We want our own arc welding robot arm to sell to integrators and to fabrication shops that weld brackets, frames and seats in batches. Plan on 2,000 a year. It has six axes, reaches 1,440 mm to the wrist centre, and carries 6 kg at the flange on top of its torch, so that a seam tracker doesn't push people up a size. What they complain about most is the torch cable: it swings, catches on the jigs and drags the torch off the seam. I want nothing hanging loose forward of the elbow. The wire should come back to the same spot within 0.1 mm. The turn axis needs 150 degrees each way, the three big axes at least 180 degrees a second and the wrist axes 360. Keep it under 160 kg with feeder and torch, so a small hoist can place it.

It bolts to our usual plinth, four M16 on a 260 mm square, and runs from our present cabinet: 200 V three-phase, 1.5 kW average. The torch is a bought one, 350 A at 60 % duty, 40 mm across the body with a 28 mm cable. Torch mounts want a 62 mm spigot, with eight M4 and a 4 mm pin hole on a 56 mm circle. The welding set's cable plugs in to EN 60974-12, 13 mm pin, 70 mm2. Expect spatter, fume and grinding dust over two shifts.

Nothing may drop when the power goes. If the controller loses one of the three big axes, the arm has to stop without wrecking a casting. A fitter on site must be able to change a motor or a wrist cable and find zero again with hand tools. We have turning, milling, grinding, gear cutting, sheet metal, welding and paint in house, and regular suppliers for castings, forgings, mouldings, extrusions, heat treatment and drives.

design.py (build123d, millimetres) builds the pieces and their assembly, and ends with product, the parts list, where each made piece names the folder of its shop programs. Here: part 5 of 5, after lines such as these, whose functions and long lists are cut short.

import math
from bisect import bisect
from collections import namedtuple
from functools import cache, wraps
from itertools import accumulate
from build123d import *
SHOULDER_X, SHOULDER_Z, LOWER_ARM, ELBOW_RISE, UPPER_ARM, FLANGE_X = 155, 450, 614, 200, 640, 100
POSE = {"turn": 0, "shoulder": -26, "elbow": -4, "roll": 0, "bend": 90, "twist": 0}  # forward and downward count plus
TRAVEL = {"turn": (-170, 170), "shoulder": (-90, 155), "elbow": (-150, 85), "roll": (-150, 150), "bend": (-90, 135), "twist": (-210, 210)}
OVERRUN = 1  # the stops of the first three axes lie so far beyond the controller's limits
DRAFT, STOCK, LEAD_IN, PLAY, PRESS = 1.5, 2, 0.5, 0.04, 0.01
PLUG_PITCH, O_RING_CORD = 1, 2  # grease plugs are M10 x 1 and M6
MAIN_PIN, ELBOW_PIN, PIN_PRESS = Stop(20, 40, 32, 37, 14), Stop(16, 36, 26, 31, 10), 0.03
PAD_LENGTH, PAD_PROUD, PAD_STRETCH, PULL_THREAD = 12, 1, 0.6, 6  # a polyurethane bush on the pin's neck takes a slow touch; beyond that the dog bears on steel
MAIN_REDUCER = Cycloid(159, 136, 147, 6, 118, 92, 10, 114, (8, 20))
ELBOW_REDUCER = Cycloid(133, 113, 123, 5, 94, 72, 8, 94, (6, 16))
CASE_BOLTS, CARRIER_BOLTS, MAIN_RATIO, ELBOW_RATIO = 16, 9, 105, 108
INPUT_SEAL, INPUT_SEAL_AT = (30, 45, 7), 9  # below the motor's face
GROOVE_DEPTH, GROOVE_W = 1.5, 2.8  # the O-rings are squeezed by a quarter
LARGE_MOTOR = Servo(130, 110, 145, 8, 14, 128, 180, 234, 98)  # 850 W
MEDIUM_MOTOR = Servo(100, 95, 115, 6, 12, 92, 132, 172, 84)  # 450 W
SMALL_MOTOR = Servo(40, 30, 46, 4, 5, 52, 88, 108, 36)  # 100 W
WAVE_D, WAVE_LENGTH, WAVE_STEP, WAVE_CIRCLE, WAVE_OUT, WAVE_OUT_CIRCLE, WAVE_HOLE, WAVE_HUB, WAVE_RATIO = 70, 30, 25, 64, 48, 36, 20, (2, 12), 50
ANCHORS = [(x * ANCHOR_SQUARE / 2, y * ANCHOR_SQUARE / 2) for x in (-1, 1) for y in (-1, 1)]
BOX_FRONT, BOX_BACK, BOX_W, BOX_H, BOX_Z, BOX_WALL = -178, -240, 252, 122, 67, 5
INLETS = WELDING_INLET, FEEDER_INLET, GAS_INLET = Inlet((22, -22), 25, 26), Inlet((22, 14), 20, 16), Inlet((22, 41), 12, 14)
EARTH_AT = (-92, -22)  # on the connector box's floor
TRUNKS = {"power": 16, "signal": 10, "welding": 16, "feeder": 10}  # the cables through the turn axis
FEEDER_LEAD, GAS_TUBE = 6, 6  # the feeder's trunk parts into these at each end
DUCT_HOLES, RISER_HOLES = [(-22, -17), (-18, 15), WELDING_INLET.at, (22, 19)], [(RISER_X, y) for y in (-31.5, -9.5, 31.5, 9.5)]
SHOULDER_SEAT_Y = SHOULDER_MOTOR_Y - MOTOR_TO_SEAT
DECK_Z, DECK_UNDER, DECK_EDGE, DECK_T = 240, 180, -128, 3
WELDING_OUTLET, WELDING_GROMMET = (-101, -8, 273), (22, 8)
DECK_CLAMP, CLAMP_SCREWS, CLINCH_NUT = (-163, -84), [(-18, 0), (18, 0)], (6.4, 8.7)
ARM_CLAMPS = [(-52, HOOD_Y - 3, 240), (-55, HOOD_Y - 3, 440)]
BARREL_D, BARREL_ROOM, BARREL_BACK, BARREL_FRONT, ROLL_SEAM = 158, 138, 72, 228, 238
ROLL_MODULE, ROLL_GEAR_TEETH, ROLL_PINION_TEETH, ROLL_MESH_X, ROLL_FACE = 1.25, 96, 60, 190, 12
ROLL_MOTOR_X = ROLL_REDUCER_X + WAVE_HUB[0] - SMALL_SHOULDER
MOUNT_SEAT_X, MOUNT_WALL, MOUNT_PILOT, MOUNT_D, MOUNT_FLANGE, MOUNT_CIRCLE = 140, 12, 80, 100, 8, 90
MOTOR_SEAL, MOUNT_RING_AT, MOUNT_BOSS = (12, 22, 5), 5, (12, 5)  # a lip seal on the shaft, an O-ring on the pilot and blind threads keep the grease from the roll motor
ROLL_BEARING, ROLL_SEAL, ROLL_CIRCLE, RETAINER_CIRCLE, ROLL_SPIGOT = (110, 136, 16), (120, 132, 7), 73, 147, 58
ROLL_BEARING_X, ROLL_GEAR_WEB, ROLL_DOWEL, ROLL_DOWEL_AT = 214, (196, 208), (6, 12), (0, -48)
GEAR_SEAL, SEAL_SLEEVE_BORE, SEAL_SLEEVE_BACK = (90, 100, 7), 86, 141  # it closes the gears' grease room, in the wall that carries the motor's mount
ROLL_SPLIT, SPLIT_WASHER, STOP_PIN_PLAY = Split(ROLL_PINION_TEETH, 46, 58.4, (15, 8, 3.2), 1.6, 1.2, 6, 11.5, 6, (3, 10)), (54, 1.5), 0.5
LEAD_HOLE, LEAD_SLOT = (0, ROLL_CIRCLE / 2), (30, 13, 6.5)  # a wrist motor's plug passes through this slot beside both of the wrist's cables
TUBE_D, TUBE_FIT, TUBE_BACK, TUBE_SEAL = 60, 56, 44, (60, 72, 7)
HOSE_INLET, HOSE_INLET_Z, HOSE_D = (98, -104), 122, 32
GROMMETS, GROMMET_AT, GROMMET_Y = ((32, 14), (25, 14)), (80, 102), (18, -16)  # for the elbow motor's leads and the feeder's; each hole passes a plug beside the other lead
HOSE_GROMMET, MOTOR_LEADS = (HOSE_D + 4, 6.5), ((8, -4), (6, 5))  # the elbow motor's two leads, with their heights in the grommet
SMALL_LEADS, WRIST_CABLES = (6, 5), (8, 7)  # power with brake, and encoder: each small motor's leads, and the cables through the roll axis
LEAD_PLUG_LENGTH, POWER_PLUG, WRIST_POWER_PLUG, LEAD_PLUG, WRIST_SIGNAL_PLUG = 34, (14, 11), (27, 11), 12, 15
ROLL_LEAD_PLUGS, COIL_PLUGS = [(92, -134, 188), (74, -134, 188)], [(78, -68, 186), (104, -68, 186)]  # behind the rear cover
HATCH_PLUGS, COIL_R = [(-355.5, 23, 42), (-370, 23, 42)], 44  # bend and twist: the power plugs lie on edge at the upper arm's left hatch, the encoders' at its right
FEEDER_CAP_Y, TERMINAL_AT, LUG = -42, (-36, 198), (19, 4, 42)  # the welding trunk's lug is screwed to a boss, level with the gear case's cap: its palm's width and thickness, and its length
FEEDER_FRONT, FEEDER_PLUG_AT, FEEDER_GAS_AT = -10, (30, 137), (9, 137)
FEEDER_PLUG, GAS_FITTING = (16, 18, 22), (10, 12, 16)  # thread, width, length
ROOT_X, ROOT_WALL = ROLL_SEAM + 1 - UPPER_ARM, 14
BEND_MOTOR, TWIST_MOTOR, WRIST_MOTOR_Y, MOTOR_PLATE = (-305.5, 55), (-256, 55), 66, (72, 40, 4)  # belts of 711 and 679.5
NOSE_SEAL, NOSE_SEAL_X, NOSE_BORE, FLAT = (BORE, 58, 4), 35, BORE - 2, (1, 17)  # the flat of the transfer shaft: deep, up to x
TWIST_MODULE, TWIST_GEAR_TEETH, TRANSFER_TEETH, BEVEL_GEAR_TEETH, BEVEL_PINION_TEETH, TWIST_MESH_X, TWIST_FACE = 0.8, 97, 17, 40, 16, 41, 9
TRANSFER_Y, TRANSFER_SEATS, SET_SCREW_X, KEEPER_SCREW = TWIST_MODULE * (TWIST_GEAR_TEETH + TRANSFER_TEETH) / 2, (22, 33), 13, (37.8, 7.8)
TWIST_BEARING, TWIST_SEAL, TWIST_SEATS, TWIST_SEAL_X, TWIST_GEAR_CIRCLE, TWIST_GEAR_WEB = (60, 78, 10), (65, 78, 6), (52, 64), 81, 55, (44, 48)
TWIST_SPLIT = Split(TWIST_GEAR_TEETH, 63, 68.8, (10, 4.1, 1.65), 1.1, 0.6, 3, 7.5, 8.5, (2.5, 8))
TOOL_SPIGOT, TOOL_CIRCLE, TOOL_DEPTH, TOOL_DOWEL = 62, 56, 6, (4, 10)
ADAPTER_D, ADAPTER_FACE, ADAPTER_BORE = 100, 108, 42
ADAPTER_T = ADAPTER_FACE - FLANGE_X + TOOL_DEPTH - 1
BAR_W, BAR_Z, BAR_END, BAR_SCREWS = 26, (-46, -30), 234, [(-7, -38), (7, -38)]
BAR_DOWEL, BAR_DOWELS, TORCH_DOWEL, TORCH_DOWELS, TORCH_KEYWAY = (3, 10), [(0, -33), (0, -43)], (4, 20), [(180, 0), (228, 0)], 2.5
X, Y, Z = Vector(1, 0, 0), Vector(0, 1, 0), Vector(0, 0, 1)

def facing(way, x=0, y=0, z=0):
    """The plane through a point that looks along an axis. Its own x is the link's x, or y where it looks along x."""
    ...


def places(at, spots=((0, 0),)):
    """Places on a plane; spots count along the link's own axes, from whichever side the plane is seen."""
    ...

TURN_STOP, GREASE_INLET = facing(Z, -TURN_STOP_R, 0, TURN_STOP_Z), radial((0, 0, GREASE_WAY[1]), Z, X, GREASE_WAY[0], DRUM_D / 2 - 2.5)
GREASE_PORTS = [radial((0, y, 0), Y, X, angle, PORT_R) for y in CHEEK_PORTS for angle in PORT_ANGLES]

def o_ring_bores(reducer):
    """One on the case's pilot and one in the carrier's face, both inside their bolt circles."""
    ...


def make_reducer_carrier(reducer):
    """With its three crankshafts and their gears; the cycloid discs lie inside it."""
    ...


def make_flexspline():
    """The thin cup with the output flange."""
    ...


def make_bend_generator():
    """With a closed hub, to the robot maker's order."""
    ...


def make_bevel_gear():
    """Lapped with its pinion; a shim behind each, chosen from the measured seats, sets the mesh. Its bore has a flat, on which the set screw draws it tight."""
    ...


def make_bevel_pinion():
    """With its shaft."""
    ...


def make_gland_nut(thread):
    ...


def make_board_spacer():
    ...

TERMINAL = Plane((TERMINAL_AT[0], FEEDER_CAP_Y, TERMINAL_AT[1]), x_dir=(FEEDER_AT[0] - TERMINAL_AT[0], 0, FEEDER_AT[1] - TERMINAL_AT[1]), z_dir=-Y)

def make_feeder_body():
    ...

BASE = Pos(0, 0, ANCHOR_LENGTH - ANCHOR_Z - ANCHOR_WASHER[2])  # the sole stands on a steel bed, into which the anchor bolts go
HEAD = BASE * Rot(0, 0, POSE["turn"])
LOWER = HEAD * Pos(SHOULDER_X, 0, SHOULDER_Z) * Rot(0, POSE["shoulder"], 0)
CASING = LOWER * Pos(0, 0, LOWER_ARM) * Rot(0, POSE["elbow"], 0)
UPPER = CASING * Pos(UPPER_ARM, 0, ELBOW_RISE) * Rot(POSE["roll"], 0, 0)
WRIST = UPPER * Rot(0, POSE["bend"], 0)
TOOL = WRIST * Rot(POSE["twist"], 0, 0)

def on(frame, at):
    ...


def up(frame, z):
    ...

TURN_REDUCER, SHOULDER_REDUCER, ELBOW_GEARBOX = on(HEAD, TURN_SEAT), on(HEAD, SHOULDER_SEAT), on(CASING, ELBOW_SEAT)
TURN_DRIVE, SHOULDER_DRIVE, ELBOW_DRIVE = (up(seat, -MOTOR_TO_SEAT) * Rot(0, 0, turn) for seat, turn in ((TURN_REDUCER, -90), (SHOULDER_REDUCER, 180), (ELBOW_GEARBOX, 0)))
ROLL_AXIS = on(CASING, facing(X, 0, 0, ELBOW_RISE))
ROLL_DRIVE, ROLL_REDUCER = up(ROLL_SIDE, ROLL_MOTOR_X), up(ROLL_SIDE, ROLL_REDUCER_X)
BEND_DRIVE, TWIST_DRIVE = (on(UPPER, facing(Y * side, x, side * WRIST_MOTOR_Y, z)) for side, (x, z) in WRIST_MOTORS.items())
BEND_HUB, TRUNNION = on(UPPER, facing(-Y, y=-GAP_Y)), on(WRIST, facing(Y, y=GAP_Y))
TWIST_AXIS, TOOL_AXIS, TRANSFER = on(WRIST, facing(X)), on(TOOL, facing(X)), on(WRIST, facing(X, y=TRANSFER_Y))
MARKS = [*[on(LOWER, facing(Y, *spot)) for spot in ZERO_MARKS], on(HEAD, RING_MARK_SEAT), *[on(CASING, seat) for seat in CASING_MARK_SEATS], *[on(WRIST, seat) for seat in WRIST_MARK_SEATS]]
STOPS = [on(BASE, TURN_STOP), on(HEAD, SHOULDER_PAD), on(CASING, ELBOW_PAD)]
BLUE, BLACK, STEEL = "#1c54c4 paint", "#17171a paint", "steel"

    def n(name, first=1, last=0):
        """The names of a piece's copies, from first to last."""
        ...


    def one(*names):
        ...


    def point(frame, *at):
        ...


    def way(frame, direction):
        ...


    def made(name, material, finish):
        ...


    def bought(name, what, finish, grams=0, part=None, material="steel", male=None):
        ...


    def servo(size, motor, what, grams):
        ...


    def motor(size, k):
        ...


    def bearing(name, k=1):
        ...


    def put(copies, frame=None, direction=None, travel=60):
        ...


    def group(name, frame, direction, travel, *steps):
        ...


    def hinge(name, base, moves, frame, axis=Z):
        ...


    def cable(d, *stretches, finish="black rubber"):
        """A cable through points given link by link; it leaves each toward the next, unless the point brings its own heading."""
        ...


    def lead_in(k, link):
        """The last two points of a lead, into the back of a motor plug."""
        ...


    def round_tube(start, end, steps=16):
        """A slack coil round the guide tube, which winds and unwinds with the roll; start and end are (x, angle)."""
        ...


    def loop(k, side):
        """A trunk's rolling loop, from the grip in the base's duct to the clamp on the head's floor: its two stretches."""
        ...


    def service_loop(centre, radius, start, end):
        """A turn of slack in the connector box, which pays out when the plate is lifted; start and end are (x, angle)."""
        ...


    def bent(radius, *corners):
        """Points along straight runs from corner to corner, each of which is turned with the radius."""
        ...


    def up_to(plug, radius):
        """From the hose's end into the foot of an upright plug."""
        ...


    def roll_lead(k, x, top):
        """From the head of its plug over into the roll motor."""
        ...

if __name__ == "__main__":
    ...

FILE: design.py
    def wrist_cable(k, side):
        """From its plug, round the guide tube and through the roll shaft to its fork."""
        (x, y, foot), ahead = COIL_PLUGS[k], 8.5 * k
        coil = round_tube((76 + ahead, 90), (106 + ahead, -570))
        return cable(WRIST_CABLES[k], ("casing", [*bent(24, (x, y, foot + LEAD_PLUG_LENGTH), (x, y, ELBOW_RISE + COIL_R), coil[0]), *coil[1:]]),
                     ("upper arm", [(116 + ahead - UPPER_ARM, side * 6 - 13, LEAD_HOLE[1] + side, *(X + Y)), *[(x - UPPER_ARM, side * 6, LEAD_HOLE[1], *X) for x in (150, ROLL_GEAR_WEB[0])], wrist_fork(side)]))

    def wrist_fork(side):
        return ROOT_X + ROOT_WALL - 1, side * 6, LEAD_HOLE[1]

    def hatch_leads(k, side, *way_on):
        """A wrist cable's branch to a plug, and the motor's own lead, which turns back in the hatch."""
        (x, y, z), d = HATCH_PLUGS[k], SMALL_LEADS[side < 0]
        end = y + LEAD_PLUG_LENGTH
        return [cable(d, ("upper arm", bent(17, wrist_fork(side), (x, side * 6, z), (x, side * y, z)))),
                cable(d, ("upper arm", bent(17, (x, side * end, z), (x, side * (end + 17), z), (x, side * (end + 17), z + 34), *way_on)))]

    def from_inlet(inlet):
        return [(BOX_BACK + inlet.back + out, inlet.at[0], BOX_Z + inlet.at[1]) for out in (0, 3)]

    def into_feeder(spot, fitting):
        return [(FEEDER_FRONT + fitting[2] + out, *spot) for out in (14, 0)]

    def through_grommet(k, height=0):
        return [(GROMMET_AT[0] + a, GROMMET_Y[k], GROMMET_AT[1] - height, *-X) for a in (20, -3)]

    SCREWS = {"M2.5x10": ["Twist gear screw"], "M3x6": ["Board screw", "Battery screw"], "M3x8": ["Pulley screw", "End screw", "Sump screw"], "M3x20": ["Trunnion screw"], "M3x30": ["Strain wave screw"], "M3x55": ["Tie screw"],
              "M4x8": ["Socket screw", "Port screw"], "M4x10": ["Panel screw", "Small motor screw", "Hub outer screw"], "M4x12": ["Rear cover screw", "Motor plate screw", "Feeder motor screw"],
              "M4x14": ["Retainer screw", "Cover screw", "Hub inner screw", "Adapter screw"], "M4x20": ["Roll gear screw", "Housing screw", "Pinion screw"], "M5x8": ["Earth screw"], "M5x10": ["Saddle screw"], "M5x12": ["Deck screw"],
              "M5x16": ["Mount screw", "Bar screw"], "M5x25": ["Input gear screw", "Pinch bolt"], "M5x30": ["Elbow case screw", "Riser bar screw"], "M6x20": ["Box screw"],
              "M6x25": ["Medium motor screw", "Clamp bolt", "Feeder screw", "Riser screw"], "M6x35": ["Main case screw"], "M6x55": ["Upper arm screw"], "M8x16": ["Bracket screw"], "M8x25": ["Elbow carrier screw"],
              "M8x30": ["Large motor screw"], "M10x20": ["Welding screw"], "M10x30": ["Turn carrier screw", "Shoulder carrier screw"], "M16x40": ["Anchor bolt"]}
    DIAMOND_PINS = {"Main dowel": MAIN_REDUCER.dowel, "Elbow dowel": ELBOW_REDUCER.dowel}
    DOWELS = {"Roll dowel": ROLL_DOWEL, "Tool dowel": TOOL_DOWEL, "Bar dowel": BAR_DOWEL, "Torch dowel": TORCH_DOWEL}
    PAINTED_OVER = ("Cover screw", "Rear cover screw", "Deck screw", "Port screw", "Housing screw", "Sump screw", "Shoulder carrier screw", "Elbow carrier screw")
    BRIGHT = ("Large motor screw", "Medium motor screw", "Welding screw")
    MAIN_RV, ELBOW_RV = "cycloidal reducer 412 N m, 105:1, with input gear", "cycloidal reducer 245 N m, 108:1, with input gear"
    WAVE, TORCH, FEEDER = "strain wave reducer unit size 20, 50:1, flat type with crossed roller output bearing", "MIG torch 350 A with shock sensor", "wire feeder 24 V 70 W"
    COUPLING = "insulated panel plug for a welding cable, EN 60974-12, 400 A, crimped to 70 mm2"
    A356, A380, DC01, AL, GEAR, C45 = "aluminium A356", "aluminium A380", "steel DC01", "aluminium 6061-T6", "case-hardening steel 16MnCr5", "steel C45"
    PIECES = [
        made("Base", "ductile iron", BLUE), made("Connector box", A356, BLUE), made("Connector plate", DC01, BLUE), made("Battery board", "FR4", "green"),
        made("Turning head", "ductile iron", BLUE), made("Deck plate", DC01, BLUE), made("Port cover", DC01, BLUE), made("Lower arm", A356, BLUE), made("Zero mark", "stainless steel 304", "stainless steel"),
        made("Elbow casing", A356, BLUE), made("Round cover", DC01, BLUE), made("Rear cover", A380, BLUE), made("Roll motor mount", AL, "aluminium"),

        made("Roll pinion", GEAR, STEEL), made("Roll gear", GEAR, STEEL), made("Roll shaft", C45, STEEL), made("Bearing retainer", AL, BLUE), made("Guide tube", AL, "aluminium"),
        made("Upper arm", A356, BLUE), made("Right cover", A380, BLUE), made("Left cover", A380, BLUE), made("Motor plate", DC01, "zinc steel"),
        made("Inner flange", DC01, "zinc steel"), made("Outer flange", DC01, "zinc steel"), made("End washer", DC01, "zinc steel"),
        *[made(f"{axis} {side} flange", DC01, "zinc steel") for axis in ("Bend", "Twist") for side in ("inner", "outer")],
        *[made(f"{name} pulley", AL, "dark grey aluminium") for name in ("Motor", "Bend", "Twist")],
        made("Bend hub", C45, STEEL), made("Bend shaft", C45, STEEL), made("Twist trunnion", C45, STEEL), made("Wrist body", A356, BLUE), made("Sump cover", DC01, BLUE),
        made("Transfer shaft", GEAR, STEEL), made("Bearing spacer", C45, STEEL), made("Twist housing", C45, BLUE), made("Tool flange", C45, STEEL), made("Twist gear", GEAR, STEEL),
        made("Torch adapter", AL, "aluminium"), made("Torch bar", AL, "aluminium"), made("Torch clamp", AL, "aluminium"), made("Feeder bracket", "structural steel S355", "zinc steel"),
        made("Loose pinion", GEAR, STEEL), made("Pinion spring", "spring steel", STEEL), made("Pinion washer", DC01, "zinc steel"),
        made("Loose gear", GEAR, STEEL), made("Gear spring", "spring steel", STEEL), made("Seal sleeve", C45, STEEL), made("Feeder insulator", "phenolic laminate", "black plastic"),
        made("Cable sleeve", "acetal (POM)", "black plastic"), made("Duct grip", "rubber CR", "black rubber"), made("Riser clamp", AL, "aluminium"), made("Riser bar", AL, "aluminium"),
        made("Stop pin", "alloy steel 42CrMo4", BLUE), made("Elbow stop pin", "alloy steel 42CrMo4", BLUE),
        servo("Large", LARGE_MOTOR, "AC servomotor 200 V 850 W at 1,500 rpm, wound for 4,500 rpm, with 8.2 N m brake and absolute encoder", (3900, 1500, 1600, 400)),
        servo("Medium", MEDIUM_MOTOR, "AC servomotor 200 V 450 W at 1,500 rpm, wound for 4,500 rpm, with brake and absolute encoder", (1900, 750, 900, 250)),
        servo("Small", SMALL_MOTOR, "AC servomotor 200 V 100 W, wound for 6,000 rpm, with brake and absolute encoder", (300, 110, 240, 50)),
        bought("Main reducer case", MAIN_RV, STEEL, 1900), bought("Main reducer carrier", MAIN_RV, STEEL, 4300, make_reducer_carrier(MAIN_REDUCER)), bought("Main input gear", MAIN_RV, STEEL, 85),
        bought("Elbow reducer case", ELBOW_RV, STEEL, 1300), bought("Elbow reducer carrier", ELBOW_RV, STEEL, 2450, make_reducer_carrier(ELBOW_REDUCER)), bought("Elbow input gear", ELBOW_RV, STEEL, 85),
        bought("Strain wave housing", WAVE, STEEL, 410), bought("Flexspline", WAVE, STEEL, 150, make_flexspline()), bought("Wave generator", WAVE, STEEL, 85),
        bought("Bend generator", WAVE, STEEL, 85, make_bend_generator()),
        *[bought(f"{name} bearing {side} ring", what, STEEL) for side in ("inner", "outer") for name, what in
          (("Roll", "crossed roller bearing 110 x 136 x 16"), ("Pivot", "sealed ball bearing 6811, 55 x 72 x 9"), ("Twist", "angular contact ball bearing 71812, 60 x 78 x 10, ground for pairing"), ("Small", "sealed ball bearing 8 x 16 x 5"))],
        *[bought(name, "lip seal {} x {} x {}".format(*sizes), "black rubber", material="rubber NBR") for name, sizes in
          (("Input seal", INPUT_SEAL), ("Roll seal", ROLL_SEAL), ("Tube seal", TUBE_SEAL), ("Twist seal", TWIST_SEAL), ("Nose seal", NOSE_SEAL), ("Gear seal", GEAR_SEAL), ("Roll motor seal", MOTOR_SEAL))],
        bought("Mount O-ring", f"ORING {MOUNT_PILOT - 2 * GROOVE_DEPTH:g}x{O_RING_CORD}", "black rubber", material="rubber NBR"),
        *[bought(f"{size} {name}", f"ORING {bore:g}x{O_RING_CORD}", "black rubber", material="rubber NBR") for size, reducer in (("Main", MAIN_REDUCER), ("Elbow", ELBOW_REDUCER))
          for name, bore in zip(("O-ring", "face O-ring"), o_ring_bores(reducer))],
        bought("Seal washer", "bonded seal washer M5", "zinc steel"), bought("Shaft spacer", "ground spacer ring 8 x 10.5 x 2", STEEL), bought("Pulley shim", "shim ring 8 x 10.5 x 1", STEEL),
        bought("Twist spacer", "ground spacer ring 60 x 65 x 2, chosen to the measured rib in steps of 0.005", STEEL), bought("Bevel shim", "shim ring 8 x 10.5, chosen from 0.2 to 0.4 in steps of 0.02", STEEL),
        *[bought(name, f"polyurethane buffer bush for a pin of {pin.neck}, {pin.d + 2 * PAD_PROUD} x {PAD_LENGTH}, 95 Shore A", "black rubber", material="TPE") for name, pin in (("Stop pad", MAIN_PIN), ("Elbow stop pad", ELBOW_PIN))],
        bought("Insulating bush", "flanged insulating bush M6", "black plastic", material="PA6-GF30"), bought("Outlet boot", "insulating boot for the torch cable's socket", "black rubber", material="rubber EPDM"),
        bought("Earth lug", "ring terminal M5, 2.5 mm2", "tin", material="copper"), bought("Hose grommet", "slit hose grommet 32 x 36", "black rubber", material="rubber CR"),
        bought("Bend belt", "toothed belt S4.5M, pitch 4.5, 711 x 6", "black rubber", 9, material="rubber CR"), bought("Twist belt", "toothed belt S4.5M, pitch 4.5, 679.5 x 6", "black rubber", 9, material="rubber CR"),
        bought("Bevel gear", "hardened bevel gear, module 0.8, 40 teeth, lapped with its pinion", STEEL, 25, make_bevel_gear()), bought("Bevel pinion", "hardened bevel pinion shaft, module 0.8, 16 teeth, lapped with its gear", STEEL, 13, make_bevel_pinion()),
        bought("Key", "parallel key DIN 6885 A 2 x 2 x 6", STEEL), bought("Grease plug", "screw plug DIN 908 M10 x 1", BLUE, male=(10, 8, PLUG_PITCH)),
        bought("Taper plug", "taper plug DIN 906 M10 x 1", BLUE, male=(10, 8, PLUG_PITCH)), bought("Wrist grease plug", "screw plug M6", BLUE, male=(6, 4.8)),
        bought("Grease port plug", "taper plug M6", BLUE, male=(6, 6)),
        *[bought(name, "slotted spring pin ISO 8752, {} x {}".format(*split.pin), "blackened steel", material="spring steel") for name, split in (("Pinion stop pin", ROLL_SPLIT), ("Gear stop pin", TWIST_SPLIT))],
        bought("Cabinet socket", "bulkhead connector, size 16 B, 32 contacts of 16 A and earth", "grey paint", 260, material="aluminium"),
        bought("Encoder socket", "bulkhead connector, size 10 B, 42 contacts of 10 A", "grey paint", 190, material="aluminium"),
        bought("Motor plug", "keyed circular plug M20", "nickel", 45, material="brass", male=(20, 7)),
        *[bought(name, f"latched power plug and socket on a lead, {ways} contacts at 4.2 pitch, 600 V 6 A", "white plastic", ways + 2, material="PA6") for name, ways in (("Power plug", 6), ("Wrist power plug", 12))],
        *[bought(name, f"keyed, screened encoder plug and socket on a lead, {ways} contacts, 30 V", "black plastic", ways + 2, material="PA6") for name, ways in (("Lead plug", 6), ("Wrist signal plug", 12))],
        bought("Cable gland", "cable gland M20 x 1.5", "dark grey plastic", 14, material="PA6", male=(20, 11)), bought("Gland nut", "lock nut M20 x 1.5", "dark grey plastic", 3, make_gland_nut(20), "PA6"),
        bought("Welding inlet", COUPLING, "black plastic", 20, material="PA6-GF30", male=(25, 14)), bought("Welding pin", COUPLING, "brass", 80, material="brass"),
        bought("Welding inlet nut", "lock nut M25 x 1.5", "dark grey plastic", 5, make_gland_nut(25), "PA6"),
        bought("Feeder socket", "keyed circular panel connector M20, 6 contacts of 5 A", "nickel", 35, material="brass", male=(20, 14)),
        bought("Gas coupling", "bulkhead nipple M12 x 1.5 for a shielding gas quick coupling, push-in for tube 6", "brass", 22, material="brass", male=(12, 14)),
        bought("Gas coupling nut", "lock nut M12 x 1.5", "brass", 6, make_gland_nut(12), "brass"),
        bought("Welding lug", "tubular crimp lug with narrow palm, 70 mm2, M10", "tin", 40, material="copper"), bought("Lug boot", "insulating boot for a cable lug", "black rubber", material="rubber EPDM"),
        bought("Feeder plug", "keyed circular plug M16, 6 contacts of 5 A", "nickel", 25, material="brass", male=(FEEDER_PLUG[0], 7, PLUG_PITCH)),
        bought("Gas fitting", "push-in fitting M10 x 1 for tube 6", "nickel", 12, material="brass", male=(GAS_FITTING[0], 7, PLUG_PITCH)),
        *[bought(f"{size} liner", f"slit rubber insert for a cable clamp, for a cable of {TRUNKS[trunk]}", "black rubber", material="rubber NBR") for size, trunk in (("Large", "power"), ("Small", "signal"))],
        *[bought(name, "slit cable grommet " + size, "black rubber", material="rubber CR") for name, size in (("Motor grommet", "8 + 6 x 32"), ("Feeder grommet", "10 x 25"), ("Welding grommet", "16 x 22"))],
        bought("Board spacer", "hexagon spacer M3 x 8", "brass", 2, make_board_spacer(), "brass", (3, 4)), bought("Saddle clamp", "saddle clamp DIN 1597, 16 mm", "zinc steel", 21),
        bought("Battery pack", "lithium thionyl chloride battery pack 3.6 V with holder and plug", "white plastic", 45, material="ABS"),
        bought("Torch body", TORCH, "black plastic", 620, material="PA6-GF30"), bought("Torch neck", TORCH, BLACK, 110, material="copper"),
        bought("Contact tip", TORCH, "copper", 75, material="copper"), bought("Gas nozzle", TORCH, "chrome", 70, material="copper"),
        bought("Feeder body", FEEDER, "aluminium", 2100, make_feeder_body(), "aluminium"), bought("Feeder motor", FEEDER, BLACK, 1400),
        bought("Feeder lever", FEEDER, "black plastic", 30, material="PA6", male=(8, 10)), bought("Feeder outlet", FEEDER, "brass", 220, material="brass", male=(16, 14)),
        {name: {"bought": "ISO4762 " + size, "finish": BLUE if name in PAINTED_OVER else "zinc steel" if name in BRIGHT else "blackened steel"} for size, names in SCREWS.items() for name in names},
        {name: {"bought": "ISO2338 {}x{}".format(*size)} for name, size in DOWELS.items()},
        *[bought(name, f"diamond locating pin {d} x {length}, shank p6, head {d - PLAY:g}, hardened and ground", STEEL) for name, (d, length) in DIAMOND_PINS.items()],
        {"Shoulder washer": {"bought": "ISO7089 M10", "finish": BLUE}, "Elbow washer": {"bought": "ISO7089 M8", "finish": BLUE}, "Feeder washer": {"bought": "ISO7089 M6"}, "Welding washer": {"bought": "ISO7089 M10"}},
        {"Anchor washer": {"bought": "ISO7089 M16"}, "Round cover screw": {"bought": "ISO7380 M4x8", "finish": BLUE}, "Keeper screw": {"bought": "ISO7380 M4x6"},
         "Vent screw": {"bought": "ISO7380 M4x6"}, "Zero mark screw": {"bought": "ISO7380 M3x6"}, "Set screw": {"bought": "ISO4026 M3x4"}, "Clinch nut": {"bought": "CLINCH M5"}},
    ]

    STOP_PINS, STOP_PADS = ([*n(f"Stop {part}", 1, 2), f"Elbow stop {part}-1"] for part in ("pin", "pad"))
    LINERS = [*n("Large liner", 1, 2), *n("Small liner", 1, 2)]
    BODIES = {
        "base": one("Base"),
        "head": [*one("Turning head", "Deck plate", "Port cover", "Grease plug", "Saddle clamp", "Welding grommet", "Stop pin-2", "Stop pad-2", "Zero mark-3", "Taper plug-2"), *n("Clinch nut", 1, 2),
                 *one("Riser clamp", "Riser bar"), *LINERS, *n("Riser screw", 1, 2), *n("Riser bar screw", 1, 2),
                 *n("Deck screw", 1, 7), *n("Port screw", 1, 4), *n("Main reducer case", 1, 2), *n("Main O-ring", 1, 2),
                 *n("Main case screw", 1, 32), *n("Input seal", 1, 2), *motor("Medium", 1)[:3], *motor("Large", 1)[:3], *n("Medium motor screw", 1, 4), *n("Large motor screw", 1, 4),
                 *n("Motor plug", 1, 4), *n("Saddle screw", 1, 2), *n("Zero mark screw", 5, 6)],
        "turn rotor": one("Medium rotor", "Main input gear", "Input gear screw", "Seal washer"),
        "shoulder rotor": one("Large rotor", "Main input gear-2", "Input gear screw-2", "Seal washer-2"),
        "lower arm": [*one("Lower arm", "Main reducer carrier-2", "Elbow reducer carrier", "Main face O-ring-2", "Elbow face O-ring"), *n("Shoulder carrier screw", 1, 9), *n("Elbow carrier screw", 1, 9), *n("Grease plug", 2, 3),
                      *n("Saddle clamp", 2, 3), *n("Saddle screw", 3, 6), *n("Zero mark", 1, 2), *n("Zero mark screw", 1, 4), *n("Shoulder washer", 1, 9), *n("Elbow washer", 1, 9), *one("Main dowel-2", "Elbow dowel")],
        "casing": [*one("Elbow casing", "Elbow reducer case", "Elbow O-ring", "Input seal-3", "Hose grommet", "Round cover", "Rear cover", "Tube seal", "Roll motor mount", "Roll motor seal", "Mount O-ring", "Strain wave housing",
                        "Roll bearing outer ring", "Bearing retainer", "Roll seal", "Feeder bracket", "Feeder body", "Feeder motor", "Feeder lever", "Feeder outlet", "Cable gland", "Gland nut-2",
                        "Welding lug", "Welding washer", "Welding screw", "Lug boot", "Feeder plug", "Gas fitting", "Saddle clamp-4", "Saddle screw-7", "Saddle screw-8",
                        "Motor grommet", "Feeder grommet", "Gear seal", "Elbow stop pin", "Elbow stop pad", "Feeder insulator", "Outlet boot", "Power plug", "Lead plug", "Wrist power plug", "Wrist signal plug"),
                   *n("Elbow case screw", 1, 16), *motor("Medium", 2)[:3], *n("Medium motor screw", 5, 8), *n("Motor plug", 5, 6), *n("Round cover screw", 1, 4), *n("Rear cover screw", 1, 7),
                   *n("Mount screw", 1, 4), *motor("Small", 1)[:3], *n("Small motor screw", 1, 2), *n("Strain wave screw", 1, 6), *n("Retainer screw", 1, 8), *n("Bracket screw", 1, 4),
                   *n("Feeder screw", 1, 4), *n("Feeder motor screw", 1, 4), *n("Taper plug", 3, 5), *n("Insulating bush", 1, 4), *n("Feeder washer", 1, 4), *n("Zero mark", 4, 5), *n("Zero mark screw", 7, 10)],
        "elbow rotor": one("Medium rotor-2", "Elbow input gear", "Input gear screw-3", "Seal washer-3"),
        "roll rotor": one("Small rotor", "Wave generator", "End washer", "End screw"),
        "roll pinion": [*one("Roll pinion", "Loose pinion", "Pinion washer", "Pinion stop pin", "Flexspline"), *n("Pinion spring", 1, 4), *n("Pinion screw", 1, 6)],  # the loose half yields by the backlash
        "upper arm": [*one("Upper arm", "Roll shaft", "Roll gear", "Roll bearing inner ring", "Guide tube", "Right cover", "Left cover", "Vent screw", "Bend hub", "Flexspline-2", "Pivot bearing outer ring", "Bend belt", "Twist belt"),
                      *n("Roll gear screw", 1, 2), *n("Upper arm screw", 1, 8), *n("Cover screw", 1, 22), *n("Motor plate", 1, 2), *n("Motor plate screw", 1, 8), *motor("Small", 2)[:3], *motor("Small", 3)[:3],
                      *n("Small motor screw", 3, 6), *n("Hub inner screw", 1, 6), *n("Hub outer screw", 1, 6), *n("Small bearing outer ring", 1, 2), *n("Power plug", 2, 3), *n("Lead plug", 2, 3), *one("Seal sleeve", "Roll dowel")],
        "bend rotor": one("Small rotor-2", "Inner flange", "Motor pulley", "Outer flange", "Pulley screw"),
        "twist rotor": one("Small rotor-3", "Inner flange-2", "Motor pulley-2", "Outer flange-2", "Pulley screw-2"),
        "bend input": [*one("Bend shaft", "Bend pulley", "Bend generator", "Pulley shim", "Bend inner flange", "Bend outer flange", "Tie screw", "Shaft spacer"), *n("Key", 1, 2), *n("Small bearing inner ring", 1, 2)],
        "wrist": [*one("Wrist body", "Sump cover", "Nose seal", "Strain wave housing-2", "Twist trunnion", "Pivot bearing inner ring", "Bearing spacer", "Keeper screw", "Twist housing", "Twist seal"),
                  *n("Zero mark", 6, 7), *n("Zero mark screw", 11, 14), *n("Wrist grease plug", 1, 2), *n("Grease port plug", 1, 4),
                  *n("Sump screw", 1, 2), *n("Strain wave screw", 7, 12), *n("Trunnion screw", 1, 4), *n("Small bearing outer ring", 3, 6), *n("Housing screw", 1, 6), *n("Twist bearing outer ring", 1, 2)],
        "twist input": [*one("Bevel pinion", "Twist pulley", "Pulley shim-2", "Twist inner flange", "Twist outer flange", "End screw-2", "Key-3", "Shaft spacer-2", "Bevel shim"), *n("Small bearing inner ring", 3, 4)],
        "transfer": [*one("Transfer shaft", "Bevel gear", "Set screw", "Bevel shim-2"), *n("Small bearing inner ring", 5, 6)],
        "flange": [*one("Tool flange", "Twist gear", "Cable sleeve", "Torch adapter", "Torch bar", "Torch clamp", "Torch body", "Torch neck", "Contact tip", "Gas nozzle"), *n("Twist bearing inner ring", 1, 2),
                   *n("Twist gear screw", 1, 8), *n("Adapter screw", 1, 4), *n("Bar screw", 1, 2), *n("Clamp bolt", 1, 2), *n("Pinch bolt", 1, 2),
                   *one("Loose gear", "Gear stop pin", "Twist spacer", "Tool dowel"), *n("Gear spring", 1, 4), *n("Bar dowel", 1, 2), *n("Torch dowel", 1, 2)],
    }

    PRESSED = [("Input seal-1", "Turning head"), ("Input seal-2", "Turning head"), ("Input seal-3", "Elbow casing"), ("Roll seal", "Bearing retainer"), ("Tube seal", "Rear cover"), ("Twist seal", "Twist housing"),
               ("Guide tube", "Roll gear"), ("Roll bearing inner ring", "Roll shaft"), ("Pivot bearing inner ring", "Twist trunnion"), ("Pivot bearing outer ring", "Upper arm"),
               *[pair for k in (1, 2) for pair in zip(bearing("Twist", k), ("Tool flange", "Twist housing"))],
               *[(f"Small bearing outer ring-{2 * k + j}", seat) for k, seat in enumerate(("Bend hub", "Twist trunnion", "Wrist body")) for j in (1, 2)],
               *[(grommet, "Elbow casing") for grommet in ("Motor grommet", "Feeder grommet")], *[(nut, "Deck plate") for nut in n("Clinch nut", 1, 2)],
               ("Nose seal", "Wrist body"), ("Duct grip", "Base"), ("Welding grommet", "Turning head"), ("Gear seal", "Elbow casing"), ("Seal sleeve", "Roll gear"), ("Roll motor seal", "Roll motor mount"),
               ("Pinion stop pin", "Roll pinion"), ("Gear stop pin", "Twist gear"), ("Tool dowel", "Tool flange"), ("Main dowel", "Base"), ("Main dowel-2", "Lower arm"), ("Elbow dowel", "Lower arm"),
               ("Roll dowel", "Roll shaft"), *[(pin, "Torch bar") for pin in n("Torch dowel", 1, 2)],
               *zip(STOP_PADS, STOP_PINS), *zip(STOP_PINS, ("Base", "Turning head", "Elbow casing")), ("Outlet boot", "Feeder outlet"), ("Lug boot", "Welding lug")]

    def main_joint(k, seat, drive, reducer, o_ring, face_ring, case_screws, servo_parts, motor_screws):
        """Seal, reducer and motor of one of the first three axes, into their housing."""
        return [put(f"Input seal-{k}", drive, -Z), *group(f"reducer {k}", seat, Z, 90, put(reducer), put(o_ring, seat, -Z), put(face_ring, seat, Z)), put(case_screws, seat, Z),
                put(servo_parts, drive, -Z, 240), put(motor_screws, drive, -Z, 240), put(f"Seal washer-{k}", seat, Z, 90), put(f"Input gear screw-{k}", seat, Z, 90),
                put(n("Motor plug", 2 * k - 1, 2 * k), drive, X, 12)]

    def wrist_motor(k, drive, name):
        return [*group(f"{name} motor", drive, Z, 130, put(f"Motor plate-{k}"), put(motor("Small", k + 1), drive, -Z), put(n("Small motor screw", 2 * k + 1, 2 * k + 2), drive, -Z, 120),
                       *[put(f"{part}-{k}", drive, Z, 30) for part in ("Inner flange", "Motor pulley", "Outer flange", "Pulley screw")]), put(n("Motor plate screw", 4 * k - 3, 4 * k), drive, Z)]

    def end_stop(k):
        return [put(copies[k - 1], STOPS[k - 1], Z) for copies in (STOP_PINS, STOP_PADS)]

    def zero_marks(first, last):
        return [put(n("Zero mark", first, last), MARKS[first - 1], Z, 20), put(n("Zero mark screw", 2 * first - 1, 2 * last), MARKS[first - 1], Z, 20)]

    # Every screw goes in with thread locker, and the screw plugs with sealant; covers, the retainer and the wrist's housings lie on liquid gasket.
    ORDER = [
        put("Base"), put("Duct grip", BASE, -X, 30), put("Main dowel", BASE, Z), put("Taper plug", on(BASE, GREASE_INLET), Z, 20), *end_stop(1),
        *group("head", BASE, Z, 120, put("Turning head"), put("Taper plug-2", HEAD, Z, 240), put("Welding grommet", HEAD, -Y, 12), *end_stop(2), *zero_marks(3, 3),
               *main_joint(1, TURN_REDUCER, TURN_DRIVE, one("Main reducer case", "Main reducer carrier", "Main input gear"), "Main O-ring", "Main face O-ring", n("Main case screw", 1, 16), motor("Medium", 1), n("Medium motor screw", 1, 4)),
               *main_joint(2, SHOULDER_REDUCER, SHOULDER_DRIVE, one("Main reducer case-2", "Main reducer carrier-2", "Main input gear-2"), "Main O-ring-2", "Main face O-ring-2", n("Main case screw", 17, 32), motor("Large", 1), n("Large motor screw", 1, 4))),
        put(n("Turn carrier screw", 1, 9), BASE, -Z, 140), put("Grease plug", HEAD, Z),
        {"group": "riser clamp", "steps": [put("Riser clamp"), put(LINERS, HEAD, X), put("Riser bar", HEAD, X), put(n("Riser bar screw", 1, 2), HEAD, -X)]},
        {"put": ["@riser clamp"], "path": [way(HEAD, step) for step in (6 * Z, -54 * X, 60 * Z)]}, put(n("Riser screw", 1, 2), HEAD, Z),
        *[{"put": [f"Anchor {part}-{k + 1}"], "path": [way(BASE, 50 * Z), way(BASE, Vector(x, y))]} for part in ("washer", "bolt") for k, (x, y) in enumerate(ANCHORS)],
        *group("lower arm", LOWER, -Y, 100, put("Lower arm"), *zero_marks(1, 2), put(one("Main dowel-2", "Elbow dowel"), LOWER, Y)),
        put(n("Shoulder washer", 1, 9), LOWER, -Y), put([*n("Shoulder carrier screw", 1, 9), "Grease plug-2"], LOWER, -Y),
        *group("elbow", CASING, Y, 100, put("Elbow casing"), put("Taper plug-3", CASING, -Z), put(n("Taper plug", 4, 5), CASING, X), put(one("Motor grommet", "Feeder grommet"), CASING, -X, 16),
               put("Hose grommet", CASING, -Z, 20), put("Gear seal", CASING, X, 100), *end_stop(3), *zero_marks(4, 5),
               *main_joint(3, ELBOW_GEARBOX, ELBOW_DRIVE, one("Elbow reducer case", "Elbow reducer carrier", "Elbow input gear"), "Elbow O-ring", "Elbow face O-ring", n("Elbow case screw", 1, 16), motor("Medium", 2), n("Medium motor screw", 5, 8)),
               *group("roll drive", CASING, -X, 160, put("Roll motor mount"), put("Roll motor seal", CASING, X), put("Mount O-ring", CASING, X), put(motor("Small", 1), CASING, -X), put(n("Small motor screw", 1, 2), CASING, -X, 120),
                      put(one("Strain wave housing", "Flexspline", "Wave generator"), CASING, X), put(n("Strain wave screw", 1, 6), CASING, X), put("End washer", CASING, X), put("End screw", CASING, X),
                      put("Roll pinion", CASING, X), put([*n("Pinion spring", 1, 4), "Pinion stop pin-1"], CASING, X), put("Loose pinion", CASING, X), put("Pinion washer", CASING, X), put(n("Pinion screw", 1, 6), CASING, X)),
               put(n("Mount screw", 1, 4), CASING, -X, 120),
               *group("roll output", CASING, X, 200, put("Roll shaft"), put(bearing("Roll"), CASING, -X), put("Roll gear", CASING, -X), put(n("Roll gear screw", 1, 2), CASING, -X), put("Guide tube", CASING, -X),
                      put("Seal sleeve", CASING, -X, 170), put("Roll dowel", CASING, X)),
               *group("retainer", CASING, X, 40, put("Bearing retainer"), put("Roll seal", CASING, X)), put(n("Retainer screw", 1, 8), CASING, X)),
        put(n("Elbow washer", 1, 9), LOWER, -Y), put([*n("Elbow carrier screw", 1, 9), "Grease plug-3"], LOWER, -Y),
        *group("upper arm", UPPER, X, 60, put("Upper arm"),
               *group("wrist", UPPER, X, 160, put("Wrist body"), put("Nose seal", WRIST, X), put(bearing("Small", 5), WRIST, X), put("Bearing spacer", WRIST, X), put(bearing("Small", 6), WRIST, X), put("Keeper screw", WRIST, X),
                      *[{"put": one(part), "path": [way(WRIST, -12 * X), way(WRIST, 50 * Y)]} for part in ("Bevel shim-2", "Bevel gear")], put("Transfer shaft", WRIST, X, 80), put("Set screw", WRIST, Y),
                      *group("twist output", WRIST, X, 60, put("Twist housing"), put(bearing("Twist", 1), WRIST, -X), put("Twist spacer", WRIST, X), put(bearing("Twist", 2), WRIST, X), put("Twist seal", WRIST, X),
                             put("Tool flange", WRIST, X), put("Tool dowel", WRIST, X),
                             *group("split gear", WRIST, -X, 60, put("Twist gear"), put([*n("Gear spring", 1, 4), "Gear stop pin-1"], WRIST, X), put("Loose gear", WRIST, X)), put(n("Twist gear screw", 1, 8), WRIST, -X)),
                      put(n("Housing screw", 1, 6), WRIST, X), put(one("Strain wave housing-2", "Flexspline-2", "Bend generator"), WRIST, -Y), put(n("Strain wave screw", 7, 12), WRIST, -Y),
                      put("Sump cover", WRIST, Y), put(n("Sump screw", 1, 2), WRIST, Y), put("Wrist grease plug", WRIST, Z), put("Wrist grease plug-2", WRIST, -Z), *zero_marks(6, 6), *zero_marks(7, 7),
                      *[put(f"Grease port plug-{k + 1}", on(WRIST, port), Z, 20) for k, port in enumerate(GREASE_PORTS)]),
               *group("bend hub", UPPER, -Y, 70, put("Bend hub"), put(bearing("Small", 1), UPPER, Y), put("Bend shaft", UPPER, Y), put("Shaft spacer", UPPER, -Y),
                      put(bearing("Small", 2), UPPER, -Y), put("Pulley shim", UPPER, -Y), put(n("Key", 1, 2), UPPER, X, 20)),
               put([*n("Hub inner screw", 1, 6), *n("Hub outer screw", 1, 6)], UPPER, -Y),
               # The pivot bearing is pressed onto the trunnion by its inner ring, and then into the prong by its outer ring, with a sleeve that clears the collar
               *group("trunnion", UPPER, Y, 60, put("Twist trunnion"), put(bearing("Pivot"), UPPER, -Y), put(bearing("Small", 3), UPPER, -Y), put("Bevel shim", UPPER, -Y), put("Bevel pinion", UPPER, -Y), put("Shaft spacer-2", UPPER, Y),
                      put(bearing("Small", 4), UPPER, Y), put("Pulley shim-2", UPPER, Y), put("Key-3", WRIST, X, 10)),
               put(n("Trunnion screw", 1, 4), UPPER, Y),
               *[put(part, UPPER, -Y) for part in ("Bend inner flange", "Bend pulley")], *[put(part, UPPER, Y) for part in ("Twist inner flange", "Twist pulley")],
               *wrist_motor(1, BEND_DRIVE, "bend"), *wrist_motor(2, TWIST_DRIVE, "twist"), {"put": one("Bend belt", "Twist belt"), "in_place": "wound"},
               *[put(part, UPPER, -Y) for part in ("Bend outer flange", "Tie screw")], *[put(part, UPPER, Y) for part in ("Twist outer flange", "End screw-2")]),
        put(n("Upper arm screw", 1, 8), CASING, -X, 220), *[put(part, CASING, -X) for part in ("Power plug", "Lead plug", "Wrist signal plug", "Wrist power plug")],
        put(n("Power plug", 2, 3), UPPER, Y, 90), put(n("Lead plug", 2, 3), UPPER, -Y, 90),
        put("Right cover", UPPER, -Y), put(n("Cover screw", 1, 11), UPPER, -Y), put("Left cover", UPPER, Y), put([*n("Cover screw", 12, 22), "Vent screw-1"], UPPER, Y),
        *group("rear cover", CASING, -X, 60, put("Rear cover"), put("Tube seal", CASING, X)), put(n("Rear cover screw", 1, 7), CASING, -X),
        put("Round cover", CASING, Y), put(n("Round cover screw", 1, 4), CASING, Y),
        put("Connector box", BASE, -X), put([*n("Box screw", 1, 4), "Earth lug-1"], BASE, -X, 90), put("Earth screw", BASE, -X, 90),
        *group("panel", BASE, -X, 60, put("Connector plate"), put(one("Cabinet socket", "Encoder socket"), BASE, -X), put(n("Socket screw", 1, 8), BASE, -X),
               put(one("Welding inlet", "Welding pin"), BASE, X), put(one("Feeder socket", "Gas coupling"), BASE, X), put(one("Welding inlet nut", "Gland nut", "Gas coupling nut"), BASE, -X),
               put([*n("Board spacer", 1, 4), "Battery pack-1"], BASE, X), put("Battery board", BASE, X), put([*n("Board screw", 1, 4), *n("Battery screw", 1, 2)], BASE, X)),
        put(n("Panel screw", 1, 8), BASE, -X), *group("deck", HEAD, Z, 60, put("Deck plate"), put(n("Clinch nut", 1, 2), HEAD, -Z)),
        put(n("Deck screw", 1, 7), HEAD, Z), put("Port cover", HEAD, Y), put(n("Port screw", 1, 4), HEAD, Y),
        put("Saddle clamp", HEAD, Z), put(n("Saddle screw", 1, 2), HEAD, Z), put(n("Saddle clamp", 2, 3), LOWER, -Y), put(n("Saddle screw", 3, 6), LOWER, -Y),
        *group("bracket", CASING, Z, 20, put("Feeder bracket"), put("Cable gland", CASING, -X), put("Gland nut-2", CASING, X, 20)), put([*n("Bracket screw", 1, 4), "Feeder insulator-1"], CASING, Z),
        *group("feeder", CASING, Z, 220, put("Feeder body"), put(one("Feeder motor", "Feeder lever"), CASING, Z), put(n("Feeder motor screw", 1, 4), CASING, Z, 130), put("Feeder outlet", CASING, X), put("Outlet boot", CASING, X)),
        *[put(n(part, 1, 4), CASING, -Z, 30) for part in ("Insulating bush", "Feeder washer", "Feeder screw")],
        *[put(part, CASING, -Y, 25) for part in ("Welding lug", "Welding washer", "Welding screw", "Lug boot", "Saddle clamp-4", n("Saddle screw", 7, 8))], put(one("Feeder plug", "Gas fitting"), CASING, X, 12),
        put("Cable sleeve", TOOL, X, 90),
        *group("torch holder", TOOL, X, 40, put("Torch adapter"), put(n("Bar dowel", 1, 2), TOOL, X), put("Torch bar", TOOL, X), put(n("Torch dowel", 1, 2), TOOL, Z), put(n("Bar screw", 1, 2), TOOL, -X)), put(n("Adapter screw", 1, 4), TOOL, X),
        put("Torch clamp", TOOL, Z), put(n("Clamp bolt", 1, 2), TOOL, -Z), put(one("Torch body", "Torch neck", "Contact tip", "Gas nozzle"), TOOL, X, 140), put(n("Pinch bolt", 1, 2), TOOL, Y),
    ]

    # Rails, all from the cabinet, which also holds the six drives with their overload trips, the brake contactor and the two-channel stop circuit:
    #   200 V three-phase from each drive, by Cabinet socket-1 and the power trunk: shoulder 10 A (25 A peak, on two contacts a phase), turn and elbow 5.7 A (16 A),
    #   roll, bend and twist 0.9 A (3.2 A) each: 21 contacts.
    #   24 V, 2.4 A for the six brakes, by 7 more contacts of that socket and the same cables; a stop opens the contactor, and the brakes close.
    #   5 V, 1.2 A and six serial pairs for the encoders, by Encoder socket-1, the signal trunk and its three branches; 3.6 V from the battery board keeps their counts when the cabinet is off.
    #   24 V, 3 A for the feeder's motor, with the pairs of its gas valve and of the shock sensor, by Feeder socket-1, the feeder trunk and Feeder plug-1.
    #   Shielding gas by Gas coupling-1, a tube in that trunk and Gas fitting-1 to the valve in the feeder.
    #   350 A at 60 % duty from the welding set, by Welding pin-1, the welding trunk of 70 mm2 in EPDM for 105 C and Welding lug-1; the torch cable takes wire, gas, current and the sensor's pair on to the torch.
    #   The feeder's body is live, and is insulated from the arm; so is the torch, by its plastic body.
    #   Earth from Cabinet socket-1 to its own screw in the connector box, and in the power trunk to each motor's frame.
    # Between grip and clamp the trunks lie in rolling loops; there the power, signal and feeder trunks are loose bundles of leads of 6 mm at most, in greased sleeves.
    # They branch in the head; the hose carries the leads of the last four axes and of the feeder. The connector plate lifts on its service loops once the nuts of its three inlets are off.
    # Every motor has one lead and plug for power and brake, and another for its encoder. The two coiled cables to the wrist have plugs at both ends, and are changed by themselves.
    # The wire comes to the feeder from the cell's drum, and the welding current goes back by the work's own lead.
    HOSE_MOUTH, HOSE_END, TRUNK_END, PANEL_BACK = (-22, -80, 269), (*HOSE_INLET, HOSE_INLET_Z + 26), BOX_FRONT - 10, BOX_BACK + 8
    LOOPS = [loop(k, side) for k, side in enumerate((-1, -1, 1, 1))]
    TRUNK_ENDS = [(TRUNK_END, y, BOX_Z + z) for y, z in DUCT_HOLES]
    POWER_FORK, SIGNAL_FORK, FEEDER_FORK = (-98, -31, 219), (-98, -9.5, 223), (GROMMET_AT[0] - 8, GROMMET_Y[1], GROMMET_AT[1])
    CABLES = [
        cable(TRUNKS["power"], ("base", LOOPS[0][0]), ("head", [*LOOPS[0][1], POWER_FORK])),
        cable(TRUNKS["signal"], ("base", LOOPS[1][0]), ("head", [*LOOPS[1][1], SIGNAL_FORK])),
        *[cable(9, ("base", [TRUNK_ENDS[0], *service_loop((-82, 64), 34, (x, -60), (x - 16, -300)), (PANEL_BACK, -80, z)])) for x, z in ((-196, 54), (-206, 74))],
        cable(8, ("base", [TRUNK_ENDS[1], *service_loop((-16, 88), 25, (-204, -40), (-218, 190)), (PANEL_BACK, -30, 60)])),
        cable(3.5, ("base", [(PANEL_BACK, -84, 30), (-224, -72, 23), (-218, -50, 24), (-208, -40, 30), (-192, -52, 42), (-189, -68, 45), (BOX_FRONT - 9, EARTH_AT[0] + 12, BOX_Z + EARTH_AT[1])]), finish="green plastic"),
        *[cable(1.6, ("base", [(-223, y, 52), (-212, y, 62), (-218, y, 76)]), finish=colour + " plastic") for y, colour in ((76.7, "red"), (79.3, "black"))],
        cable(3, ("base", [(-222, 100, 89), (-218, 90, 106), (-222, 60, 106), (-228, 22, 96), (-224, -10, 99), (-222, -24, 96), (PANEL_BACK, -30, 92, *-X)]), finish="red plastic"),
        cable(8, ("head", [POWER_FORK, (-76, -6, 218), (-60, 20, 220), (-56, 60, 238), (-28, 96, 270), (-10, 114, 304), *lead_in(0, "head")])),
        cable(6, ("head", [SIGNAL_FORK, (-76, -14, 220), (-60, -4, 230), (-60, 40, 270), (-40, 96, 330), (-12, 108, 349), *lead_in(1, "head")])),
        cable(9, ("head", [POWER_FORK, (-78, -2, 212), (-60, 25, 212), (-44, 84, 224), (14, 114, 250), (34, 118, 330), (16, 114, 410), *lead_in(2, "head")])),
        cable(6, ("head", [SIGNAL_FORK, (-76, 4, 222), (-58, 36, 208), (-40, 80, 208), (20, 104, 230), (52, 112, 310), (36, 150, 400), *lead_in(3, "head")])),
        cable(HOSE_D, ("head", [HOSE_MOUTH, (18, -128, 273), (100, -178, 336), (142, -200, 430)]), ("lower arm", [(3, -202, 77), (-28, -190, 146), (-52, -170, 204), (-56, -166, 300), (-56, -158, 400), (-52, -146, 470), (-38, -148, 545), (-16, -140, 625)]),
              ("casing", [(66, -122, 70), (HOSE_INLET[0] - 3, HOSE_INLET[1], HOSE_INLET_Z - 6), HOSE_END])),
        cable(14, ("head", [POWER_FORK, (-70, -44, 216), (-50, -66, 246), HOSE_MOUTH])),

        cable(8, ("head", [SIGNAL_FORK, (-78, -20, 221), (-60, -38, 226), (-44, -58, 250), HOSE_MOUTH])),
        cable(FEEDER_LEAD, ("base", [*from_inlet(FEEDER_INLET), TRUNK_ENDS[3]])),
        cable(GAS_TUBE, ("base", bent(24, from_inlet(GAS_INLET)[0], (-216, GAS_INLET.at[0], BOX_Z + GAS_INLET.at[1]), TRUNK_ENDS[3]))),
        cable(TRUNKS["feeder"], ("base", LOOPS[3][0]), ("head", [*LOOPS[3][1], (-93, 2, 223), (-76, -26, 222), (-58, -52, 232), HOSE_MOUTH])),
        cable(TRUNKS["feeder"], ("casing", [HOSE_END, (102, -84, 164), (116, -48, 159), (124, -22, 130), *through_grommet(1), FEEDER_FORK])),
        cable(FEEDER_LEAD, ("casing", bent(20, FEEDER_FORK, (54, -4, 106), *into_feeder(FEEDER_PLUG_AT, FEEDER_PLUG)))),
        cable(GAS_TUBE, ("casing", bent(24, FEEDER_FORK, (52, -16, 106), *into_feeder(FEEDER_GAS_AT, GAS_FITTING)))),
        *[cable(d, ("casing", up_to(plug, 3 * d))) for d, plug in zip(SMALL_LEADS + WRIST_CABLES, ROLL_LEAD_PLUGS + COIL_PLUGS)],
        cable(SMALL_LEADS[0], ("casing", roll_lead(0, ROLL_MOTOR_X - SMALL_MOTOR.stator + 6, SMALL_MOTOR.flange / 2))),
        cable(SMALL_LEADS[1], ("casing", roll_lead(1, ROLL_MOTOR_X - SMALL_MOTOR.brake - 1.5, SMALL_MOTOR.cap / 2 + 1))),
        *[cable(d, ("casing", [HOSE_END, (100, -78, 160), (112, -30, 148), (120 + 6 * k, 4, 124), *through_grommet(0, height), (58, 40, 101 - 5 * k), (74 + 14 * k, 84, 84), (118, 112 + 40 * k, 40), *lead_in(4 + k, "casing")]))
          for k, (d, height) in enumerate(MOTOR_LEADS)],
        wrist_cable(0, 1), wrist_cable(1, -1),
        *hatch_leads(0, 1, (-355.5, 40, 76), (-350, -20, 62), (BEND_MOTOR[0] - SMALL_MOTOR.flange / 2, -20, 62)),
        *hatch_leads(0, -1, (-355.5, -46, 76), (-360, -14, 54), (-352, 32, 55), (BEND_MOTOR[0] - SMALL_MOTOR.cap / 2, 32, 55)),
        *hatch_leads(1, 1, (-370, 14, 76), (-340, 14, 81), (-266, 14, 81), (TWIST_MOTOR[0], 14, TWIST_MOTOR[1] + SMALL_MOTOR.flange / 2)),
        *hatch_leads(1, -1, (-370, -24, 76), (-340, -26, 81), (-266, -32, 81), (TWIST_MOTOR[0], -32, TWIST_MOTOR[1] + SMALL_MOTOR.cap / 2)),
        cable(TRUNKS["welding"], ("base", [*from_inlet(WELDING_INLET), *LOOPS[2][0]]),
              ("head", [*LOOPS[2][1], (-102, 36, 228), (-101, 30, 257), *[(WELDING_OUTLET[0], y, WELDING_OUTLET[2], *-Y) for y in (1, -11)], (-116, -37, 269), (-148, -50, 258),
                        (*DECK_CLAMP, DECK_Z + DECK_T + TRUNKS["welding"] / 2, *-Y), (-162, -126, 253), (-134, -184, 252), (-48, -264, 250), (42, -310, 276), (96, -322, 348), (102, -302, 417)]),
              ("lower arm", [(-44, -275, 67), (-54, -244, 160), *[(x, y - TRUNKS["welding"] / 2, z, *Z) for x, y, z in ARM_CLAMPS], (-62, -304, 570)]),
              ("casing", [(-96, -314, 48), (-170, -148, 72), *[(*point(TERMINAL.location, along, 0, TRUNKS["welding"] / 2), *-TERMINAL.x_dir) for along in (2 * LUG[2], LUG[2])]])),
        cable(28, ("casing", [(24, 0, ELBOW_RISE), (130, 0, ELBOW_RISE)]), ("upper arm", [(-390, 0, 0), (-310, 0, -8), (-200, 0, 8), (-110, 0, 34), (-40, 0, 26)]), ("wrist", [(30, 0, 0), (70, 0, 0)]), ("flange", [(ADAPTER_FACE + 2, 0, 0)])),
    ]

    def dowel_holes(position, *pairs):
        return {"features": [{"at": point(place, 0, 0, -1), "d": d, "size": "H7", "position": position} for at, spots, d in pairs for place in places(at, spots)]}

    # The torch holder's round pins go in two at a time, so their holes lie close to their places; each pair is reamed in one set-up.
    TOLERANCES = {
        "Torch adapter": dowel_holes(0.01, (facing(Z, z=ADAPTER_T), BAR_DOWELS, BAR_DOWEL[0])),
        "Torch bar": dowel_holes(0.02, (facing(-X, ADAPTER_FACE), BAR_DOWELS, BAR_DOWEL[0]), (facing(-Z, z=BAR_Z[0]), TORCH_DOWELS, TORCH_DOWEL[0] - 2 * PRESS)),
        "Torch clamp": dowel_holes(0.015, (facing(-Z, z=BAR_Z[1]), TORCH_DOWELS, TORCH_DOWEL[0])),
    }

    product = {
        "name": "Six-axis hollow-arm arc welding robot",
        "yearly": 2000,
        "pieces": {name: entry for entries in PIECES for name, entry in entries.items()},
        "bodies": BODIES,
        "joins": [[*one(a, b), "press"] for a, b in PRESSED] + [[*one(a, b), "clamp"] for a, b in (("Torch body", "Torch clamp"), *[(rubber, half) for rubber in LINERS for half in ("Riser clamp", "Riser bar")])]
                 + [[*one("Hose grommet", "Elbow casing"), "snap"]],
        # The controller ends each range; a padded stop pin lies just beyond each end of the first three
        "joints": [
            hinge("turn", "base", "head", HEAD), hinge("shoulder", "head", "lower arm", on(LOWER, facing(-Y, y=SHOULDER_SEAT_Y)), -Z), hinge("elbow", "lower arm", "casing", ELBOW_GEARBOX, -Z),
            hinge("roll", "casing", "upper arm", up(ROLL_AXIS, BARREL_FRONT)), hinge("bend", "upper arm", "wrist", WRIST, Y), hinge("twist", "wrist", "flange", up(TOOL_AXIS, TWIST_SEATS[1])),
            hinge("turn rotor", "head", "turn rotor", TURN_DRIVE), hinge("shoulder rotor", "head", "shoulder rotor", SHOULDER_DRIVE), hinge("elbow rotor", "casing", "elbow rotor", ELBOW_DRIVE),
            hinge("roll pinion", "casing", "roll pinion", ROLL_REDUCER), hinge("roll rotor", "casing", "roll rotor", ROLL_DRIVE),
            hinge("bend input", "upper arm", "bend input", BEND_HUB, -Z), hinge("bend rotor", "upper arm", "bend rotor", BEND_DRIVE, -Z),
            hinge("transfer", "wrist", "transfer", up(TRANSFER, TRANSFER_SEATS[1])), hinge("twist input", "wrist", "twist input", TRUNNION), hinge("twist rotor", "upper arm", "twist rotor", TWIST_DRIVE),
        ],
        "stops": [{"joint": name, "at": end + over - POSE[name], "between": one(STOP_PADS[k], ear)}
                  for k, (name, ear) in enumerate((("turn", "Turning head"), ("shoulder", "Lower arm"), ("elbow", "Lower arm"))) for end, over in zip(TRAVEL[name], (-OVERRUN, OVERRUN))],
        "couples": [
            {"follows": "turn rotor", "drive": "turn", "ratio": MAIN_RATIO, "between": one("Main input gear", "Main reducer carrier"), "unit": True},
            {"follows": "shoulder rotor", "drive": "shoulder", "ratio": -MAIN_RATIO, "between": one("Main input gear-2", "Main reducer carrier-2"), "unit": True},
            {"follows": "elbow rotor", "drive": "elbow", "ratio": ELBOW_RATIO, "between": one("Elbow input gear", "Elbow reducer carrier"), "unit": True},
            {"follows": "roll pinion", "drive": "roll", "ratio": -ROLL_GEAR_TEETH / ROLL_PINION_TEETH, "between": one("Roll pinion", "Roll gear")},
            {"follows": "roll rotor", "drive": "roll pinion", "ratio": -WAVE_RATIO, "between": one("Wave generator", "Flexspline"), "unit": True},
            {"follows": "bend input", "drive": "bend", "ratio": WAVE_RATIO + 1, "between": one("Bend generator", "Strain wave housing-2"), "unit": True},
            {"follows": "bend rotor", "drive": "bend input", "between": one("Motor pulley", "Bend pulley"), "belt": "Bend belt-1"},
            {"follows": "transfer", "drive": "twist", "ratio": -TWIST_GEAR_TEETH / TRANSFER_TEETH, "between": one("Transfer shaft", "Twist gear")},
            {"follows": "twist input", "drive": "transfer", "ratio": -BEVEL_GEAR_TEETH / BEVEL_PINION_TEETH, "between": one("Bevel pinion", "Bevel gear")},
            {"follows": "twist rotor", "drive": "twist input", "between": one("Motor pulley-2", "Twist pulley"), "belt": "Twist belt-1"},  # bending the wrist turns this motor too
        ],
        # Motor torque x ratio x efficiency (0.8 cycloidal and gears, 0.7 strain wave), no more than the reducer bears; the twist is held to what the transfer shaft's bearings bear.
        "drives": [
            {"joint": "turn", "by": one("Medium stator", "Medium rotor"), "rated": 240, "peak": 740, "speed": 230, "brake": True},
            {"joint": "shoulder", "by": one("Large stator", "Large rotor"), "rated": 412, "peak": 1030, "speed": 200, "brake": True},
            {"joint": "elbow", "by": one("Medium stator-2", "Medium rotor-2"), "rated": 240, "peak": 610, "speed": 230, "brake": True},
            {"joint": "roll", "by": one("Small stator", "Small rotor"), "rated": 17.5, "peak": 53, "speed": 430, "brake": True},
            {"joint": "bend", "by": one("Small stator-2", "Small rotor-2"), "rated": 17, "peak": 39, "speed": 430, "brake": True},
            {"joint": "twist", "by": one("Small stator-3", "Small rotor-3"), "rated": 5, "peak": 13, "speed": 630, "brake": True, "with": "bend"},
        ],
        "tools": [{"on": "Tool flange-1", "at": point(TOOL, FLANGE_X, 0, 0), "payload_kg": 6}],
        "cables": CABLES,
        "tolerances": TOLERANCES,
        "order": ORDER,
        "show": [
            {"move": {"turn": -25, "shoulder": 40, "elbow": 20, "bend": -15}, "seconds": 1.3},
            {"move": {"turn": 25, "shoulder": 40, "elbow": 20, "roll": 20, "bend": -15, "twist": 50}, "seconds": 2, "steady": True},
            {"move": {"turn": 10, "shoulder": 20, "elbow": 25, "roll": -70, "bend": -45, "twist": -170}, "seconds": 1.5},
            {"move": {"turn": 0, "shoulder": 0, "elbow": 0, "roll": 0, "bend": 0, "twist": 0}, "seconds": 1.3},
        ],
        "stands": False,
        "mounted": ["Base-1", *n("Anchor bolt", 1, 4)],
        "spec": {"grams": 137000, "volts": 200, "watts": 1500},
    }
